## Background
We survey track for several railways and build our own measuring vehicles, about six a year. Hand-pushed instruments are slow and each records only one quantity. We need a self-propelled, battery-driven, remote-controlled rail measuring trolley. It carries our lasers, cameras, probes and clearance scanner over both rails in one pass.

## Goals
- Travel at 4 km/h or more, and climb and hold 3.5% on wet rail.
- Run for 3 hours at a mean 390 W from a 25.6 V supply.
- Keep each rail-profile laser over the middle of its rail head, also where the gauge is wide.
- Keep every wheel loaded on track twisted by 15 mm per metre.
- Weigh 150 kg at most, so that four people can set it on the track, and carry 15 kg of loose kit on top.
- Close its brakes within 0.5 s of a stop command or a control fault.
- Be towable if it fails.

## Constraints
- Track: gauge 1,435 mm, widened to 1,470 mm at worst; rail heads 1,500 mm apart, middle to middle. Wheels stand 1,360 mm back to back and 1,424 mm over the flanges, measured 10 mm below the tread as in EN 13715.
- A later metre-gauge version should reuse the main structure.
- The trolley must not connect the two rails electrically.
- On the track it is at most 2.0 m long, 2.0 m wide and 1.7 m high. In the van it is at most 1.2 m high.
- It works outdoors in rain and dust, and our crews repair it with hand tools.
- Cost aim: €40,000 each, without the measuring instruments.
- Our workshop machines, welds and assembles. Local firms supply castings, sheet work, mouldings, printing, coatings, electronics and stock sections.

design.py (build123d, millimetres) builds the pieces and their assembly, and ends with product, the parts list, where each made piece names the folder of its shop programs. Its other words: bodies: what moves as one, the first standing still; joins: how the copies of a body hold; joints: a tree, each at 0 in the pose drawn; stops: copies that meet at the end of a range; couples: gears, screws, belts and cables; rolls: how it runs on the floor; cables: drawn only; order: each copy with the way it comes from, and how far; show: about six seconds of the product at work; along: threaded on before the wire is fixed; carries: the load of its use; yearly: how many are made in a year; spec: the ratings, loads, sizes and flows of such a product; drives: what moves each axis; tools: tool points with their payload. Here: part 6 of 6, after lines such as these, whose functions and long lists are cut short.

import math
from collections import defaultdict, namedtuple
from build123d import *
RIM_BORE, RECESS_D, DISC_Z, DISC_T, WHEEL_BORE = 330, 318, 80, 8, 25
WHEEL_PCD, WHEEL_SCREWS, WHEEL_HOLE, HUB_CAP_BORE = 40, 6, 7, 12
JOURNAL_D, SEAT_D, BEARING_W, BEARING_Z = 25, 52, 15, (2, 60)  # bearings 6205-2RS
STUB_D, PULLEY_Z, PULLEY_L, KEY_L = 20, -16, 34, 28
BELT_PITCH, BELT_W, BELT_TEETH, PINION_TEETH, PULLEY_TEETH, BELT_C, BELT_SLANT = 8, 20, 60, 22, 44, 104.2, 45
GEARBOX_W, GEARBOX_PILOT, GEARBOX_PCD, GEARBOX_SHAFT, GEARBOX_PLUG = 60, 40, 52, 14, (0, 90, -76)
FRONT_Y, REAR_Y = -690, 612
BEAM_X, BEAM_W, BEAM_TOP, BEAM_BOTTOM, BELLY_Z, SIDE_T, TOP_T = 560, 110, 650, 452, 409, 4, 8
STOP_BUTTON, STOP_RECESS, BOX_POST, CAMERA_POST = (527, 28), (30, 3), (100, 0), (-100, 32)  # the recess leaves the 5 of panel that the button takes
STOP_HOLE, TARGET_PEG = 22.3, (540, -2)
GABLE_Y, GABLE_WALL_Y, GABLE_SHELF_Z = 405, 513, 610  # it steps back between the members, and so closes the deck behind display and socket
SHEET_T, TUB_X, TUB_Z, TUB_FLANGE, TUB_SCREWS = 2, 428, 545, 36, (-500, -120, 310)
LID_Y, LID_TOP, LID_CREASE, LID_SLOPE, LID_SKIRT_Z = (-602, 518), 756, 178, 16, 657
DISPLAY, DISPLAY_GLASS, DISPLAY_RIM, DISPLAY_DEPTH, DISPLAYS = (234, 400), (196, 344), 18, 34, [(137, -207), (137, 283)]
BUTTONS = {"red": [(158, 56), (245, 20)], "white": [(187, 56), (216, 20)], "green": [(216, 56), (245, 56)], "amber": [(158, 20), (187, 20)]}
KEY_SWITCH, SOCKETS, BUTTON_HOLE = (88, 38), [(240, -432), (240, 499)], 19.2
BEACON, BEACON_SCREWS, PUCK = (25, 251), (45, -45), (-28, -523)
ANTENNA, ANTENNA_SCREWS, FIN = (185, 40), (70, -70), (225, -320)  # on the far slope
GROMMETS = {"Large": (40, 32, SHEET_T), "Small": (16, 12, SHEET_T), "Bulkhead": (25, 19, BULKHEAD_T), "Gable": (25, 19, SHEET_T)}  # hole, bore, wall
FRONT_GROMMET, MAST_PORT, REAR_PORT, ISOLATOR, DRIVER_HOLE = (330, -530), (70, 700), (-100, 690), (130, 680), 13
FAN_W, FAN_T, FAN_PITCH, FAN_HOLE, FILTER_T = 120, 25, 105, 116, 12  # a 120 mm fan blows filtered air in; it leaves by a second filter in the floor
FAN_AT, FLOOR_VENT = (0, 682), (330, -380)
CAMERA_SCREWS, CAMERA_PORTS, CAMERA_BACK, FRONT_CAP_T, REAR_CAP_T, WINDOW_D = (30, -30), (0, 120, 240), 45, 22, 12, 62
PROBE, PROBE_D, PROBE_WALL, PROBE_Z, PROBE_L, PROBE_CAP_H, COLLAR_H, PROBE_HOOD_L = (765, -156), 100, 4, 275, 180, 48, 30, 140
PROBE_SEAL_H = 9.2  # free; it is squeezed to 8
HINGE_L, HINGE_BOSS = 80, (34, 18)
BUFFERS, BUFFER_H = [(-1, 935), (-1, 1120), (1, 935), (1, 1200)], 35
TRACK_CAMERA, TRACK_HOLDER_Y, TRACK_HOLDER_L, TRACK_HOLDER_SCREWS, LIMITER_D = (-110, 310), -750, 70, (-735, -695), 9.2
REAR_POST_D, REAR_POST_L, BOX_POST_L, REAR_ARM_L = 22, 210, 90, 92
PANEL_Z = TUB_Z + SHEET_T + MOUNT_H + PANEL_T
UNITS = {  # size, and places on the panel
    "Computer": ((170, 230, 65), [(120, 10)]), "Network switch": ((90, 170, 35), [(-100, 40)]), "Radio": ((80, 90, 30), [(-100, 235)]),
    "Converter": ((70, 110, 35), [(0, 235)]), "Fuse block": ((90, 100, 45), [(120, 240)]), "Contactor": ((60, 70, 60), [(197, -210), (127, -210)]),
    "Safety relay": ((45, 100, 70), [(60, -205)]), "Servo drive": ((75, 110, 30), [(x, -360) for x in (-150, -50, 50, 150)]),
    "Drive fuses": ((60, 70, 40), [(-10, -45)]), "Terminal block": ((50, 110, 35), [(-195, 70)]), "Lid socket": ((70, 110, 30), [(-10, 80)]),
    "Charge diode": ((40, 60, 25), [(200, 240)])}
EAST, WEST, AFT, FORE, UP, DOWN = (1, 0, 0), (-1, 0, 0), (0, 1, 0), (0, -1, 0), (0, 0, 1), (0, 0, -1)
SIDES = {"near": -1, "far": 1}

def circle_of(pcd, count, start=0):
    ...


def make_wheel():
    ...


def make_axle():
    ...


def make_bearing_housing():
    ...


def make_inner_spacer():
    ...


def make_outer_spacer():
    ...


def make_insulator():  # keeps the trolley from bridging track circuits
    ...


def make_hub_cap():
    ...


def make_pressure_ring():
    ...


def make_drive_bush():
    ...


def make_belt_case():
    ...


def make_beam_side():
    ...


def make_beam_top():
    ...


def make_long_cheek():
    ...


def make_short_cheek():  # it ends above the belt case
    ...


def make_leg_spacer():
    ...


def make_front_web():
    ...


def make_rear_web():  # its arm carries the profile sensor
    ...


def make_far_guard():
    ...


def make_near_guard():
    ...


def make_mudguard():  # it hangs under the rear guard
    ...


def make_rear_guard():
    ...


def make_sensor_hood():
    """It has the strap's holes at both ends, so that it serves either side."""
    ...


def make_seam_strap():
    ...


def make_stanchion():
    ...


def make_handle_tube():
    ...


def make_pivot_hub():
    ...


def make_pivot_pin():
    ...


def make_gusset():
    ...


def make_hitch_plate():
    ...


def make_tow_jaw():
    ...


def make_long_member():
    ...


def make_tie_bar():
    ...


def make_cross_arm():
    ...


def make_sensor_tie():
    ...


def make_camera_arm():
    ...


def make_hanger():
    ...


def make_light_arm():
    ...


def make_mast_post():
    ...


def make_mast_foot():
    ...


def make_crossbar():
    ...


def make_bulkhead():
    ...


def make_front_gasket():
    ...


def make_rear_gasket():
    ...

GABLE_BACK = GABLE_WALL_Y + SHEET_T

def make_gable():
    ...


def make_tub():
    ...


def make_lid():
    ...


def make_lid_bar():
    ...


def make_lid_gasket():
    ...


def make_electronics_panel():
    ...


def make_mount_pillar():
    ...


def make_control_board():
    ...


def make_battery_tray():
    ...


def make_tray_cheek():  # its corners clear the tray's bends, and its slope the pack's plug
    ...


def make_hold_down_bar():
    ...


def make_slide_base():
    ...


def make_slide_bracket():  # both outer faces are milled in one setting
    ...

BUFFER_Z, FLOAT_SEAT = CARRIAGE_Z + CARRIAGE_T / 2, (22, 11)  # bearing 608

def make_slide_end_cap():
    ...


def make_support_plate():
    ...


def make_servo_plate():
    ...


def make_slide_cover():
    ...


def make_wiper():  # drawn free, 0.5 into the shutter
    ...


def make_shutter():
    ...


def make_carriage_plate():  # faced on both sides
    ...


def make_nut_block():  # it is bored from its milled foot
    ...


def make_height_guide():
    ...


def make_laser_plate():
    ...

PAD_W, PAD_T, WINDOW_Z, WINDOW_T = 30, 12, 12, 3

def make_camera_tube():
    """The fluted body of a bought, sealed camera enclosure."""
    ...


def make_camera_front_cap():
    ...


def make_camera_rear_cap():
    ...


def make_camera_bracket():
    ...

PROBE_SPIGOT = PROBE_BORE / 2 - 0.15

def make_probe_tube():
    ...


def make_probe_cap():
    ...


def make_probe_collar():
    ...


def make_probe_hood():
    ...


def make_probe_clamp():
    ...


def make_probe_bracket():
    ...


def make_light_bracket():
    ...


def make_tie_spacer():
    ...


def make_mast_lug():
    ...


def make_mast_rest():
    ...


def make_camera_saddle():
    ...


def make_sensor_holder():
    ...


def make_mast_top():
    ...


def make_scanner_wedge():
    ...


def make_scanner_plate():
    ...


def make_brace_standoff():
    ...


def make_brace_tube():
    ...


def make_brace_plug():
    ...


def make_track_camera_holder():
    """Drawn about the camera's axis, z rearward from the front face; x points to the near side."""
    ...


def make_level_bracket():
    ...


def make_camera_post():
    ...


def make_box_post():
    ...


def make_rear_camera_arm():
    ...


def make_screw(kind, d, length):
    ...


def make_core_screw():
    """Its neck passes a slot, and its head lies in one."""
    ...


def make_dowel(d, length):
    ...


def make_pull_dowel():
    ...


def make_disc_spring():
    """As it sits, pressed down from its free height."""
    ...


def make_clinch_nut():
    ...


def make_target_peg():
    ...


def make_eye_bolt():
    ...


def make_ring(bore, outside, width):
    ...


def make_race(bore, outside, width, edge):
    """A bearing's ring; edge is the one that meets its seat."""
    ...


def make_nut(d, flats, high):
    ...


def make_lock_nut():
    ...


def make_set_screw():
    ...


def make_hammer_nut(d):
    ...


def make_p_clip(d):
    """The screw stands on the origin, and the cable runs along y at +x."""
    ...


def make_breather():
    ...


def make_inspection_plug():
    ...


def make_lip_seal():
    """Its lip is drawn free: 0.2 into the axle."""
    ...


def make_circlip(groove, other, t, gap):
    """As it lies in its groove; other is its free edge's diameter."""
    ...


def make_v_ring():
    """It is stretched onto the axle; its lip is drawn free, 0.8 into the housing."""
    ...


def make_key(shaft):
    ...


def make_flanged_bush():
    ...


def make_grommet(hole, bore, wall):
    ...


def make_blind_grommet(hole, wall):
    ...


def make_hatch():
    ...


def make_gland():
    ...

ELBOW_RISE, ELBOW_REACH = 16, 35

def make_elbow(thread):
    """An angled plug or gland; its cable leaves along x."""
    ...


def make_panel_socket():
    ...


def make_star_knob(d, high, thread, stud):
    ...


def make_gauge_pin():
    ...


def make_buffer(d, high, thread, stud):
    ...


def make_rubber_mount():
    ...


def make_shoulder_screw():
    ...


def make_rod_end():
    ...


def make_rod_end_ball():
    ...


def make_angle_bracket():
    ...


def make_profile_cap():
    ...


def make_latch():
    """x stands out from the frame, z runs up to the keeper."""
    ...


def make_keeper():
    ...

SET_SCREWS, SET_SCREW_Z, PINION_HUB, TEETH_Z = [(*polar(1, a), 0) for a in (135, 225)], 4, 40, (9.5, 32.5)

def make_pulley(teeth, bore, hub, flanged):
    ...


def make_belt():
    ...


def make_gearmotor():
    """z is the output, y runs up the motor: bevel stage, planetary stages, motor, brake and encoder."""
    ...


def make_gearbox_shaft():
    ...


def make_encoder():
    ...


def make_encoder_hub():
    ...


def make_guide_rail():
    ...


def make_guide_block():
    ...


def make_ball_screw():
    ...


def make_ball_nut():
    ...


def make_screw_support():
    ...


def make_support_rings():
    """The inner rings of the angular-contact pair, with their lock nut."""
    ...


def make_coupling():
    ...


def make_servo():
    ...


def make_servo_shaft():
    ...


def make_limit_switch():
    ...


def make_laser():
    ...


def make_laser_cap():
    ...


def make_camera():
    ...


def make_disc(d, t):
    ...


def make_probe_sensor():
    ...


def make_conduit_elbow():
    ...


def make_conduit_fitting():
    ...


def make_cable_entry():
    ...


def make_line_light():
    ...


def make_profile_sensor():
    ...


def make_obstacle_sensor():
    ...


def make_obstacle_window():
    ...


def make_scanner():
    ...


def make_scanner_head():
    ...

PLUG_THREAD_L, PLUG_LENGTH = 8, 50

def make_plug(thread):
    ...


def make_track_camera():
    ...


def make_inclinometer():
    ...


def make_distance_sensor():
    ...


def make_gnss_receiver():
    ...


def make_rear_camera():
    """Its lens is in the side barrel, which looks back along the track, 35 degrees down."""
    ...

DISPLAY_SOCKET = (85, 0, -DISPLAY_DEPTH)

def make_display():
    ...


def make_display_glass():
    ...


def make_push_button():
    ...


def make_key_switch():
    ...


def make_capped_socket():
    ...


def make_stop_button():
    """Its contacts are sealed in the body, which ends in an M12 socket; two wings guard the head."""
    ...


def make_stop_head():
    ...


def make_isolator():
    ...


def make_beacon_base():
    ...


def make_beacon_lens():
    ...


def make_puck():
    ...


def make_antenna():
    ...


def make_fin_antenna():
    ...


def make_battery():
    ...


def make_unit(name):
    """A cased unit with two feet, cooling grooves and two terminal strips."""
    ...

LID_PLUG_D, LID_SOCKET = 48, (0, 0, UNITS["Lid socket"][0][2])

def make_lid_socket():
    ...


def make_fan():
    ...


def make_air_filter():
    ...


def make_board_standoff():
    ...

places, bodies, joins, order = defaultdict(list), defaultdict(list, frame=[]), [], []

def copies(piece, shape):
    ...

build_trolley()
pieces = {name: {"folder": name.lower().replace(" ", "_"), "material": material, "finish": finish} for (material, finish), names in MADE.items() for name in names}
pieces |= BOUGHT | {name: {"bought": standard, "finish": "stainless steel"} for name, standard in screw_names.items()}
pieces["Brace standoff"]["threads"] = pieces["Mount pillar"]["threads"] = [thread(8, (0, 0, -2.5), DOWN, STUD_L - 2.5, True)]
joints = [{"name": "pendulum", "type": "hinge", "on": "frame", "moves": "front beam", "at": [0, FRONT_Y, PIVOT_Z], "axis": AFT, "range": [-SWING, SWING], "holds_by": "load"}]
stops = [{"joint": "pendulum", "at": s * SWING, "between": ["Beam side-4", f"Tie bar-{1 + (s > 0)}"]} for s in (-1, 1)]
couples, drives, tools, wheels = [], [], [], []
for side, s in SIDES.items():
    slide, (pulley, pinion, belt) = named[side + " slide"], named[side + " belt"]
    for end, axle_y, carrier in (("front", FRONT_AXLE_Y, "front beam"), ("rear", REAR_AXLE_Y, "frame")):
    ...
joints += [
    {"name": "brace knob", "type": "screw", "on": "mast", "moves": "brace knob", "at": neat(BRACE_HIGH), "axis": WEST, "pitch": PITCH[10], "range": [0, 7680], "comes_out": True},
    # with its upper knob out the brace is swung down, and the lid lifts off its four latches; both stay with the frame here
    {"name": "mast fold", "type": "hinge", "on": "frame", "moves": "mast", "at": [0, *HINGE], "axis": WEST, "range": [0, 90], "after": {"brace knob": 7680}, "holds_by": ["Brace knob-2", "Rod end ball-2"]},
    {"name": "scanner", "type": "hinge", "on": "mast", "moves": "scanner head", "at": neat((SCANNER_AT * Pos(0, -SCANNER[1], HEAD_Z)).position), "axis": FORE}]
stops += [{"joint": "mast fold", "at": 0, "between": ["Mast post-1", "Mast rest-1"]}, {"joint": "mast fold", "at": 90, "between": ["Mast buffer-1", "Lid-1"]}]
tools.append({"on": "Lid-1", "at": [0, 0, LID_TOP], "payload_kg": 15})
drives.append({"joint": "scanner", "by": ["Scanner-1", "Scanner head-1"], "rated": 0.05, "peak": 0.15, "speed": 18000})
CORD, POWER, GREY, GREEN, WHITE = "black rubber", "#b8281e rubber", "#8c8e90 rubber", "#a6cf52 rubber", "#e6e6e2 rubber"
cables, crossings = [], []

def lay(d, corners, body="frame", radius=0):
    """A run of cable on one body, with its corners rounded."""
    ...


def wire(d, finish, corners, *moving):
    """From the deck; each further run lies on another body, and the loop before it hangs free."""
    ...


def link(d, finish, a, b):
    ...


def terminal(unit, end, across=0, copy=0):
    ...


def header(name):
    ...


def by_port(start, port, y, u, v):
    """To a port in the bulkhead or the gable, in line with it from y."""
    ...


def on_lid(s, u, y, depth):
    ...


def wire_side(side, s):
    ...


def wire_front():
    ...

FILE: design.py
def wire_rear():
    lead_in, (x, z), box_x = GABLE_WALL_Y - 70, REAR_PORT, 85 - BOX_POST[0]
    coil = [(u - 20, v + 425, LID_TOP + 3 + 0.7 * k) for k, (u, v) in enumerate(circle_of(160, 8, 180) * 2)]
    run = by_port(terminal("Computer", 1, -60), REAR_PORT, lead_in, -3, 2) + [(x - 3, 548, z + 2), (x - 3, 548, LID_TOP + 18), (x, 480, LID_TOP + 5)]
    cables.append({"d": 5, "finish": GREY, "through": lay(5, run + coil[:-3] + [(60, 520, 775), (60, REAR_Y, 765), (box_x, REAR_Y, 765)], radius=30)})
    top, camera = BEAM_TOP + REAR_POST_L + 22, (-CAMERA_POST[0] - REAR_ARM_L, REAR_Y - CAMERA_POST[1])
    wire(4, CORD, by_port(terminal("Computer", 1, -45), REAR_PORT, lead_in, 4, -2) + [(x + 4, 542, z - 2), (5, 542, z), (5, 542, top + 30), (*camera, top + 30), (*camera, top)])
    wander = [(PUCK[0], -440), (30, -300), (95, -140), (150, 0), (165, 160)]
    coil = [on_lid(1, 135 + u, -v - 430, -1.8 - 0.4 * k) for k, (u, v) in enumerate((circle_of(130, 8) * 4)[:25])]
    run = [(PUCK[0], PUCK[1] + 27, LID_TOP + 3), *[(*at, LID_TOP + 1.8) for at in wander], (LID_CREASE + 5, 290, LID_TOP + 3), *coil,
           (LID_CREASE + 5, 490, LID_TOP + 8), (70, 530, LID_TOP + 5), (50, 590, LID_TOP), (box_x, 590, LID_TOP)]
    cables.append({"d": 3, "finish": CORD, "through": lay(3, run, radius=300)})


def wire_lid():
    """Each lead of the lid to its plug, and on from the socket."""
    (x, y), top = UNITS["Lid socket"][1][0], PANEL_Z + LID_SOCKET[2] + PLUG_LENGTH
    leads = [(3, GREY, [on_lid(-1, *at, z) for z in (32, 47)]) for at in sum(BUTTONS.values(), [KEY_SWITCH])]
    leads += [(7, CORD, [on_lid(-1, u + DISPLAY_SOCKET[0] + ELBOW_REACH + ahead, v, DISPLAY_DEPTH + ELBOW_RISE) for ahead in (0, 40)]) for u, v in DISPLAYS]
    leads += [(d, finish, [on_lid(-1, *at, z) for z in (25, 55)]) for d, finish, at in zip((5, 6), (GREEN, POWER), SOCKETS)]
    leads += [(5, CORD, [on_lid(1, u, -v, z + ahead) for ahead in (0, 30)]) for (u, v), z in ((ANTENNA, 0), (FIN, 12))] + [(5, CORD, [(*BEACON, LID_TOP), (*BEACON, 720)])]
    leads.sort(key=lambda lead: math.atan2(lead[2][1][1] - y, lead[2][1][0] - x) % math.tau)
    for (d, finish, start), (u, v) in zip(leads, circle_of(36, len(leads), 20)):
        wire(d, finish, [*start, (x + u, y + v, start[1][2]), (x + u, y + v, top)])
    ends = {-1: [(7, CORD, header("buttons")), (5, CORD, header("beacon")), (3, GREY, terminal("Safety relay", 1, -4)), (7, CORD, terminal("Computer", -1, -15)), (5, CORD, terminal("Computer", -1, 60))],
            1: [(5, GREEN, terminal("Network switch", 1, 8)), (5, CORD, terminal("Radio", -1)), (7, CORD, terminal("Computer", 1, -15)), (6, POWER, terminal("Charge diode", -1))]}
    for end, loads in ends.items():
        for k, (d, finish, load) in enumerate(loads):
            link(d, finish, terminal("Lid socket", end, 12 * k - 24), load)


def wire_deck():
    bus = [terminal("Fuse block", 1, u) for u in range(-38, 19, 8)]
    for k in (-1, 1):
        start, stud_at = terminal("Fuse block", 1, 31.5 + 4.5 * k), (ISOLATOR[0] + 5 * k, GABLE_BACK - 50, ISOLATOR[1])
        wire(9, POWER, [start, (*start[:2], stud_at[2]), (stud_at[0], stud_at[1] - 50, stud_at[2]), stud_at])
    link(9, POWER, terminal("Fuse block", -1, 39), terminal("Contactor", 1, 15))
    link(9, POWER, terminal("Contactor", -1, 15), terminal("Contactor", -1, -15, 1))
    link(9, POWER, terminal("Contactor", 1, 0, 1), terminal("Drive fuses", 1))
    link(9, CORD, terminal("Drive fuses", 1, 20), terminal("Fuse block", -1))
    for k in range(4):
        link(7, POWER, terminal("Drive fuses", -1, 12 * k - 18), terminal("Servo drive", 1, 0, k))
    link(4, GREY, terminal("Computer", -1, -40), terminal("Servo drive", -1, 20, 3))
    stop, logic, ready = 20, 12, 29  # where each looped lead meets a drive's terminal strip
    link(4, CORD, terminal("Safety relay", -1, 15), terminal("Servo drive", 1, stop, 3))
    link(3, WHITE, header("watchdog"), terminal("Servo drive", 1, -ready))
    link(3, WHITE, terminal("Servo drive", 1, ready, 3), terminal("Safety relay", -1, 0))
    for k in range(3):
        for d, finish, u in ((3, WHITE, ready), (4, CORD, stop), (4, POWER, logic)):
            link(d, finish, terminal("Servo drive", 1, -u, k + 1), terminal("Servo drive", 1, u, k))
        link(4, GREY, terminal("Servo drive", -1, -20, k + 1), terminal("Servo drive", -1, 20, k))
    link(4, GREY, terminal("Servo drive", -1, -20), terminal("Terminal block", -1, -15))
    for k in range(2):
        link(4, CORD, terminal("Safety relay", 1, 16 - 5 * k), terminal("Contactor", 1, -20, k))
    loads = [terminal("Converter", 1), terminal("Radio", 1), terminal("Terminal block", 1), terminal("Network switch", 1, 15), header("supply"), terminal("Safety relay", 1, 5),
             terminal("Servo drive", 1, logic, 3), terminal("Charge diode", 1)]
    for fuse, load in zip(bus, loads):
        link(5, POWER, fuse, load)
    link(6, POWER, terminal("Converter", -1), terminal("Computer", 1, -30))
    link(5, POWER, terminal("Safety relay", 1, -16), terminal("Terminal block", 1, 8))
    link(5, POWER, terminal("Terminal block", 1, 16), terminal("Network switch", 1, -38))
    link(3, GREY, header("scanner trigger"), terminal("Terminal block", -1, -5))
    link(3, GREY, terminal("Safety relay", -1, -15), header("stop"))
    link(4, CORD, terminal("Radio", -1, 20), terminal("Safety relay", 1, -10))
    link(5, GREEN, terminal("Radio", -1, -20), terminal("Network switch", 1, -15))
    link(5, GREEN, terminal("Computer", 1, -75), terminal("Network switch", 1, 0))
    link(4, GREY, terminal("Computer", -1, -70), header("link"))
    start, fan = terminal("Terminal block", 1, -12), (FAN_AT[0] - FAN_PITCH / 2, GABLE_WALL_Y - FAN_T, FAN_AT[1] - 38)
    wire(3, CORD, [start, (*start[:2], fan[2]), (fan[0], fan[1] - 40, fan[2]), fan])


for side, s in SIDES.items():
    wire_side(side, s)
wire_front()
wire_rear()
wire_deck()
wire_lid()

if __name__ == "__main__":
    assembly = Compound(children=[
        *copies("Bulkhead", make_bulkhead()),  # Bulkhead
        *copies("Gusset", make_gusset()),  # Gusset
        *copies("Core screw", make_core_screw()),  # Core screw
        *copies("Tie bar", make_tie_bar()),  # Tie bar
        *copies("Long member", make_long_member()),  # Long member
        *copies("Hanger", make_hanger()),  # Hanger
        *copies("Mast rest", make_mast_rest()),  # Mast rest
        *copies("Mast lug", make_mast_lug()),  # Mast lug
        *copies("Camera saddle", make_camera_saddle()),  # Camera saddle
        *copies("Camera tube", make_camera_tube()),  # Camera tube
        *copies("Camera", make_camera()),  # Camera
        *copies("Camera front cap", make_camera_front_cap()),  # Camera front cap
        *copies("Camera window", make_disc(WINDOW_D - 2, WINDOW_T)),  # Camera window
        *copies("Camera rear cap", make_camera_rear_cap()),  # Camera rear cap
        *copies("Gland", make_gland()),  # Gland
        *copies("Elbow gland", make_elbow(16)),  # Elbow gland
        *copies("Bulkhead grommet", make_grommet(*GROMMETS["Bulkhead"])),  # Bulkhead grommet
        *copies("Hammer nut M6", make_hammer_nut(6)),  # Hammer nut M6
        *copies("Tub", make_tub()),  # Tub
        *copies("Blind grommet", make_blind_grommet(DRIVER_HOLE, SHEET_T)),  # Blind grommet
        *copies("Blanking plug", make_hatch()),  # Blanking plug
        *copies("Air filter", make_air_filter()),  # Air filter
        *copies("Fan", make_fan()),  # Fan
        *copies("Large grommet", make_grommet(*GROMMETS["Large"])),  # Large grommet
        *copies("Small grommet", make_grommet(*GROMMETS["Small"])),  # Small grommet
        *copies("Rubber mount", make_rubber_mount()),  # Rubber mount
        *copies("Mount pillar", make_mount_pillar()),  # Mount pillar
        *copies("Lock nut M6", make_lock_nut()),  # Lock nut M6
        *copies("Cable entry", make_cable_entry()),  # Cable entry
        *copies("Conduit fitting", make_conduit_fitting()),  # Conduit fitting
        *copies("Panel nut M25", make_nut(25, 30, 5)),  # Panel nut M25
        *copies("Gable", make_gable()),  # Gable
        *copies("Gable grommet", make_grommet(*GROMMETS["Gable"])),  # Gable grommet

        *copies("Isolator", make_isolator()),  # Isolator
        *copies("Fixing ring", make_ring(22, 29, 6)),  # Fixing ring
        *copies("Angle bracket", make_angle_bracket()),  # Angle bracket
        *copies("Cross arm", make_cross_arm()),  # Cross arm
        *copies("Beam side", make_beam_side()),  # Beam side
        *copies("Rear web", make_rear_web()),  # Rear web
        *copies("Long cheek", make_long_cheek()),  # Long cheek
        *copies("Short cheek", make_short_cheek()),  # Short cheek
        *copies("Bearing housing", make_bearing_housing()),  # Bearing housing
        *copies("Wheel bearing outer ring", make_race(33.7, SEAT_D, BEARING_W, SEAT_D)),  # Wheel bearing outer ring
        *copies("Wheel bearing inner ring", make_race(JOURNAL_D, 33.6, BEARING_W, JOURNAL_D)),  # Wheel bearing inner ring
        *copies("Outer spacer", make_outer_spacer()),  # Outer spacer
        *copies("Inner spacer", make_inner_spacer()),  # Inner spacer
        *copies("Bore circlip", make_circlip(55, 47, 2, 14)),  # Bore circlip
        *copies("Axle", make_axle()),  # Axle
        *copies("V ring", make_v_ring()),  # V ring
        *copies("Lip seal", make_lip_seal()),  # Lip seal
        *copies("Axle circlip", make_circlip(23.9, 30, 1.2, 4)),  # Axle circlip
        *copies("Insulator", make_insulator()),  # Insulator
        *copies("Wheel", make_wheel()),  # Wheel
        *copies("Insulating sleeve", make_ring(5.3, WHEEL_HOLE - 0.2, DISC_T - 0.2)),  # Insulating sleeve
        *copies("Hub cap", make_hub_cap()),  # Hub cap
        *copies("Pressure ring", make_pressure_ring()),  # Pressure ring
        *copies("Disc spring", make_disc_spring()),  # Disc spring
        *copies("Drive bush", make_drive_bush()),  # Drive bush
        *copies("Dowel 6x20", make_dowel(6, 20)),  # Dowel 6x20
        *copies("Profile sensor", make_profile_sensor()),  # Profile sensor
        *copies("P clip 7", make_p_clip(7)),  # P clip 7
        *copies("Rear guard", make_rear_guard()),  # Rear guard
        *copies("Sensor hood", make_sensor_hood()),  # Sensor hood
        *copies("Mudguard", make_mudguard()),  # Mudguard
        *copies("Seam strap", make_seam_strap()),  # Seam strap
        *copies("Encoder", make_encoder()),  # Encoder
        *copies("Encoder hub", make_encoder_hub()),  # Encoder hub
        *copies("Leg spacer", make_leg_spacer()),  # Leg spacer
        *copies("Beam top", make_beam_top()),  # Beam top
        *copies("Stanchion", make_stanchion()),  # Stanchion
        *copies("Handle tube", make_handle_tube()),  # Handle tube
        *copies("Camera post", make_camera_post()),  # Camera post
        *copies("Box post", make_box_post()),  # Box post
        *copies("Target peg", make_target_peg()),  # Target peg
        *copies("Hole plug", make_blind_grommet(STOP_HOLE, TOP_T - STOP_RECESS[1])),  # Hole plug
        *copies("GNSS receiver", make_gnss_receiver()),  # GNSS receiver
        *copies("Rear camera arm", make_rear_camera_arm()),  # Rear camera arm
        *copies("Rear camera", make_rear_camera()),  # Rear camera
        *copies("Panel nut M19", make_nut(19, 22, 4)),  # Panel nut M19
        *copies("Washer M8", make_ring(8.4, 16, 1.6)),  # Washer M8
        *copies("Gauge pin", make_gauge_pin()),  # Gauge pin
        *copies("Pull dowel", make_pull_dowel()),  # Pull dowel
        *copies("Dowel 4x16", make_dowel(4, 16)),  # Dowel 4x16
        *copies("Hammer nut M8", make_hammer_nut(8)),  # Hammer nut M8
        *copies("Battery tray", make_battery_tray()),  # Battery tray
        *copies("Tray cheek", make_tray_cheek()),  # Tray cheek
        *copies("Battery", make_battery()),  # Battery
        *copies("Battery plug", make_plug(20)),  # Battery plug
        *copies("Hold down bar", make_hold_down_bar()),  # Hold down bar
        *copies("Sensor tie", make_sensor_tie()),  # Sensor tie
        *copies("Camera arm", make_camera_arm()),  # Camera arm
        *copies("Profile cap", make_profile_cap()),  # Profile cap
        *copies("Camera bracket", make_camera_bracket()),  # Camera bracket
        *copies("Light arm", make_light_arm()),  # Light arm
        *copies("Line light", make_line_light()),  # Line light
        *copies("Light bracket", make_light_bracket()),  # Light bracket
        *copies("Tie spacer", make_tie_spacer()),  # Tie spacer
        *copies("Sensor plug", make_plug(12)),  # Sensor plug
        *copies("Angled plug", make_elbow(12)),  # Angled plug
        *copies("Probe bracket", make_probe_bracket()),  # Probe bracket
        *copies("Probe tube", make_probe_tube()),  # Probe tube
        *copies("Probe collar", make_probe_collar()),  # Probe collar
        *copies("Probe seal", make_ring(2 * PROBE_SPIGOT, PROBE_D - 1, PROBE_SEAL_H)),  # Probe seal
        *copies("Probe window", make_disc(75, WINDOW_T)),  # Probe window
        *copies("Probe hood", make_probe_hood()),  # Probe hood
        *copies("Probe clamp", make_probe_clamp()),  # Probe clamp
        *copies("Probe cap", make_probe_cap()),  # Probe cap
        *copies("Probe sensor", make_probe_sensor()),  # Probe sensor
        *copies("Conduit elbow", make_conduit_elbow()),  # Conduit elbow
        *copies("Front web", make_front_web()),  # Front web
        *copies("Near guard", make_near_guard()),  # Near guard
        *copies("Key", make_key(GEARBOX_SHAFT)),  # Key
        *copies("Axle key", make_key(STUB_D)),  # Axle key
        *copies("Wheel pulley", make_pulley(PULLEY_TEETH, STUB_D, 50, False)),  # Wheel pulley
        *copies("Pulley circlip", make_circlip(19, 23.4, 1.2, 4)),  # Pulley circlip
        *copies("Belt case", make_belt_case()),  # Belt case
        *copies("Gearmotor", make_gearmotor()),  # Gearmotor
        *copies("Gearbox shaft", make_gearbox_shaft()),  # Gearbox shaft
        *copies("Motor plug", make_plug(17)),  # Motor plug
        *copies("Motor pulley", make_pulley(PINION_TEETH, GEARBOX_SHAFT, PINION_HUB, True)),  # Motor pulley
        *copies("Set screw", make_set_screw()),  # Set screw
        *copies("Belt", make_belt()),  # Belt
        *copies("Breather", make_breather()),  # Breather
        *copies("Inspection plug", make_inspection_plug()),  # Inspection plug
        *copies("Washer M5", make_ring(5.3, 10, 1)),  # Washer M5
        *copies("Far guard", make_far_guard()),  # Far guard
        *copies("Stop button", make_stop_button()),  # Stop button
        *copies("Stop button head", make_stop_head()),  # Stop button head
        *copies("Pivot hub", make_pivot_hub()),  # Pivot hub
        *copies("Pivot bush", make_flanged_bush()),  # Pivot bush
        *copies("Slide base", make_slide_base()),  # Slide base
        *copies("Slide bracket", make_slide_bracket()),  # Slide bracket
        *copies("Dowel 4x12", make_dowel(4, 12)),  # Dowel 4x12
        *copies("Dowel 6x12", make_dowel(6, 12)),  # Dowel 6x12
        *copies("Dowel 6x16", make_dowel(6, 16)),  # Dowel 6x16
        *copies("Panel socket", make_panel_socket()),  # Panel socket
        *copies("Support plate", make_support_plate()),  # Support plate
        *copies("Screw support", make_screw_support()),  # Screw support
        *copies("Support rings", make_support_rings()),  # Support rings
        *copies("Slide buffer", make_buffer(10, 11, 4, 6)),  # Slide buffer
        *copies("Servo plate", make_servo_plate()),  # Servo plate
        *copies("Servo", make_servo()),  # Servo
        *copies("Servo shaft", make_servo_shaft()),  # Servo shaft
        *copies("Coupling", make_coupling()),  # Coupling
        *copies("Guide rail", make_guide_rail()),  # Guide rail
        *copies("Limit switch", make_limit_switch()),  # Limit switch
        *copies("Guide block", make_guide_block()),  # Guide block
        *copies("Carriage plate", make_carriage_plate()),  # Carriage plate
        *copies("Nut block", make_nut_block()),  # Nut block
        *copies("Ball nut", make_ball_nut()),  # Ball nut
        *copies("Ball screw", make_ball_screw()),  # Ball screw
        *copies("Screw bearing outer ring", make_ring(12.6, FLOAT_SEAT[0], 7)),  # Screw bearing outer ring
        *copies("Screw bearing inner ring", make_ring(8, 12.5, 7)),  # Screw bearing inner ring
        *copies("Slide end cap", make_slide_end_cap()),  # Slide end cap
        *copies("Slide cover", make_slide_cover()),  # Slide cover
        *copies("Wiper", make_wiper()),  # Wiper
        *copies("Shutter", make_shutter()),  # Shutter
        *copies("Height guide", make_height_guide()),  # Height guide
        *copies("Laser plate", make_laser_plate()),  # Laser plate
        *copies("Laser", make_laser()),  # Laser
        *copies("Laser cap", make_laser_cap()),  # Laser cap
        *copies("Washer M6", make_ring(6.4, 12, 1.6)),  # Washer M6
        *copies("Height knob", make_star_knob(32, 21, 6, 16)),  # Height knob
        *copies("Hitch plate", make_hitch_plate()),  # Hitch plate
        *copies("Tow jaw", make_tow_jaw()),  # Tow jaw
        *copies("Pivot pin", make_pivot_pin()),  # Pivot pin
        *copies("Track camera holder", make_track_camera_holder()),  # Track camera holder
        *copies("Track camera", make_track_camera()),  # Track camera
        *copies("Track camera glass", make_disc(48, 2)),  # Track camera glass
        *copies("Panel nut M50", make_nut(50, 56, 6)),  # Panel nut M50
        *copies("Distance sensor", make_distance_sensor()),  # Distance sensor
        *copies("Short limiter", make_ring(6.4, LIMITER_D - 0.2, 8)),  # Short limiter
        *copies("Inclinometer", make_inclinometer()),  # Inclinometer
        *copies("Level bracket", make_level_bracket()),  # Level bracket
        *copies("Sensor holder", make_sensor_holder()),  # Sensor holder
        *copies("Obstacle sensor", make_obstacle_sensor()),  # Obstacle sensor
        *copies("Obstacle window", make_obstacle_window()),  # Obstacle window
        *copies("Electronics panel", make_electronics_panel()),  # Electronics panel
        *copies("Clinch nut", make_clinch_nut()),  # Clinch nut
        *copies("Computer", make_unit("Computer")),  # Computer
        *copies("Network switch", make_unit("Network switch")),  # Network switch
        *copies("Radio", make_unit("Radio")),  # Radio
        *copies("Converter", make_unit("Converter")),  # Converter
        *copies("Fuse block", make_unit("Fuse block")),  # Fuse block
        *copies("Contactor", make_unit("Contactor")),  # Contactor
        *copies("Safety relay", make_unit("Safety relay")),  # Safety relay
        *copies("Servo drive", make_unit("Servo drive")),  # Servo drive
        *copies("Drive fuses", make_unit("Drive fuses")),  # Drive fuses
        *copies("Charge diode", make_unit("Charge diode")),  # Charge diode
        *copies("Terminal block", make_unit("Terminal block")),  # Terminal block
        *copies("Lid socket", make_lid_socket()),  # Lid socket
        *copies("Lid plug", make_plug(LID_PLUG_D)),  # Lid plug
        *copies("Board standoff", make_board_standoff()),  # Board standoff
        *copies("Control board", make_control_board()),  # Control board
        *copies("Lid", make_lid()),  # Lid
        *copies("Lid bar", make_lid_bar()),  # Lid bar
        *copies("Keeper", make_keeper()),  # Keeper
        *copies("Lid gasket", make_lid_gasket()),  # Lid gasket
        *copies("Display", make_display()),  # Display
        *copies("Display glass", make_display_glass()),  # Display glass
        *copies("Red button", make_push_button()),  # Red button
        *copies("White button", make_push_button()),  # White button
        *copies("Green button", make_push_button()),  # Green button
        *copies("Amber button", make_push_button()),  # Amber button
        *copies("Key switch", make_key_switch()),  # Key switch
        *copies("Capped socket", make_capped_socket()),  # Capped socket
        *copies("Antenna", make_antenna()),  # Antenna
        *copies("Fin antenna", make_fin_antenna()),  # Fin antenna
        *copies("Front gasket", make_front_gasket()),  # Front gasket
        *copies("Rear gasket", make_rear_gasket()),  # Rear gasket
        *copies("Beacon", make_beacon_base()),  # Beacon
        *copies("Beacon lens", make_beacon_lens()),  # Beacon lens
        *copies("GNSS antenna", make_puck()),  # GNSS antenna
        *copies("Latch", make_latch()),  # Latch
        *copies("Eye bolt", make_eye_bolt()),  # Eye bolt
        *copies("Crossbar", make_crossbar()),  # Crossbar
        *copies("Mast post", make_mast_post()),  # Mast post
        *copies("Mast foot", make_mast_foot()),  # Mast foot
        *copies("Mast buffer", make_buffer(40, BUFFER_H, 8, 12)),  # Mast buffer
        *copies("P clip 13", make_p_clip(13)),  # P clip 13
        *copies("Brace standoff", make_brace_standoff()),  # Brace standoff
        *copies("Mast top", make_mast_top()),  # Mast top
        *copies("Scanner wedge", make_scanner_wedge()),  # Scanner wedge
        *copies("Scanner plate", make_scanner_plate()),  # Scanner plate
        *copies("Scanner", make_scanner()),  # Scanner
        *copies("Scanner head", make_scanner_head()),  # Scanner head
        *copies("Hinge screw", make_shoulder_screw()),  # Hinge screw
        *copies("Hinge spacer", make_ring(8.2, *HINGE_BOSS)),  # Hinge spacer
        *copies("Brace tube", make_brace_tube()),  # Brace tube
        *copies("Brace plug", make_brace_plug()),  # Brace plug
        *copies("Thin nut M10", make_nut(10, 16, 5)),  # Thin nut M10
        *copies("Rod end", make_rod_end()),  # Rod end
        *copies("Rod end ball", make_rod_end_ball()),  # Rod end ball
        *copies("Brace knob", make_star_knob(50, 34, 10, 30)),  # Brace knob
        *copies("Button screw M4x6", make_screw("Button", 4, 6)),  # Button screw M4x6
        *copies("Button screw M4x10", make_screw("Button", 4, 10)),  # Button screw M4x10
        *copies("Button screw M4x12", make_screw("Button", 4, 12)),  # Button screw M4x12
        *copies("Button screw M4x16", make_screw("Button", 4, 16)),  # Button screw M4x16
        *copies("Button screw M5x12", make_screw("Button", 5, 12)),  # Button screw M5x12
        *copies("Button screw M5x16", make_screw("Button", 5, 16)),  # Button screw M5x16
        *copies("Button screw M6x8", make_screw("Button", 6, 8)),  # Button screw M6x8
        *copies("Button screw M6x12", make_screw("Button", 6, 12)),  # Button screw M6x12
        *copies("Button screw M6x16", make_screw("Button", 6, 16)),  # Button screw M6x16
        *copies("Button screw M6x20", make_screw("Button", 6, 20)),  # Button screw M6x20
        *copies("Button screw M6x25", make_screw("Button", 6, 25)),  # Button screw M6x25
        *copies("Button screw M6x30", make_screw("Button", 6, 30)),  # Button screw M6x30
        *copies("Button screw M8x16", make_screw("Button", 8, 16)),  # Button screw M8x16
        *copies("Button screw M8x20", make_screw("Button", 8, 20)),  # Button screw M8x20
        *copies("Cap screw M3x6", make_screw("Cap", 3, 6)),  # Cap screw M3x6
        *copies("Cap screw M3x12", make_screw("Cap", 3, 12)),  # Cap screw M3x12
        *copies("Cap screw M3x16", make_screw("Cap", 3, 16)),  # Cap screw M3x16
        *copies("Cap screw M4x16", make_screw("Cap", 4, 16)),  # Cap screw M4x16
        *copies("Cap screw M4x20", make_screw("Cap", 4, 20)),  # Cap screw M4x20
        *copies("Cap screw M4x35", make_screw("Cap", 4, 35)),  # Cap screw M4x35
        *copies("Cap screw M5x16", make_screw("Cap", 5, 16)),  # Cap screw M5x16
        *copies("Cap screw M5x20", make_screw("Cap", 5, 20)),  # Cap screw M5x20
        *copies("Cap screw M5x25", make_screw("Cap", 5, 25)),  # Cap screw M5x25
        *copies("Cap screw M5x30", make_screw("Cap", 5, 30)),  # Cap screw M5x30
        *copies("Cap screw M5x50", make_screw("Cap", 5, 50)),  # Cap screw M5x50
        *copies("Cap screw M5x60", make_screw("Cap", 5, 60)),  # Cap screw M5x60
        *copies("Cap screw M6x16", make_screw("Cap", 6, 16)),  # Cap screw M6x16
        *copies("Cap screw M6x20", make_screw("Cap", 6, 20)),  # Cap screw M6x20
        *copies("Cap screw M6x25", make_screw("Cap", 6, 25)),  # Cap screw M6x25
        *copies("Cap screw M6x40", make_screw("Cap", 6, 40)),  # Cap screw M6x40
        *copies("Cap screw M6x90", make_screw("Cap", 6, 90)),  # Cap screw M6x90
        *copies("Cap screw M6x150", make_screw("Cap", 6, 150)),  # Cap screw M6x150
        *copies("Cap screw M8x12", make_screw("Cap", 8, 12)),  # Cap screw M8x12
        *copies("Cap screw M8x25", make_screw("Cap", 8, 25)),  # Cap screw M8x25
        *copies("Cap screw M8x30", make_screw("Cap", 8, 30)),  # Cap screw M8x30
        *copies("Countersunk screw M3x12", make_screw("Countersunk", 3, 12)),  # Countersunk screw M3x12
        *copies("Countersunk screw M5x20", make_screw("Countersunk", 5, 20)),  # Countersunk screw M5x20
        *copies("Countersunk screw M6x20", make_screw("Countersunk", 6, 20)),  # Countersunk screw M6x20
    ])

product = {
    "name": "Self-propelled rail measuring trolley",
    "yearly": 6,
    "pieces": pieces,
    "bodies": dict(bodies),
    "joins": joins,
    "joints": joints,
    "stops": stops,
    "couples": couples,
    "drives": drives,
    "tools": tools,
    "rolls": {"along": FORE, "wheels": wheels},
    "cables": cables,
    "order": order,
    "show": [
        {"light": True, "seconds": 0.5},
        {"move": {"near centring": 40, "far centring": -40, "scanner": 360}, "seconds": 1},
        {"move": {"roll": 500, "near centring": -30, "far centring": 30, "scanner": 1440}, "seconds": 2, "steady": True},
        {"move": {"roll": 1000, "near centring": 15, "far centring": -15, "scanner": 2520}, "seconds": 2, "steady": True},
        {"move": {"near centring": 0, "far centring": 0, "scanner": 2880}, "seconds": 1}],
    "carries": [{"on": ["Lid-1"], "newtons": 150}],
    "spec": {"grams": 150000, "volts": 25.6, "watts": 390, "run_hours": 3}}
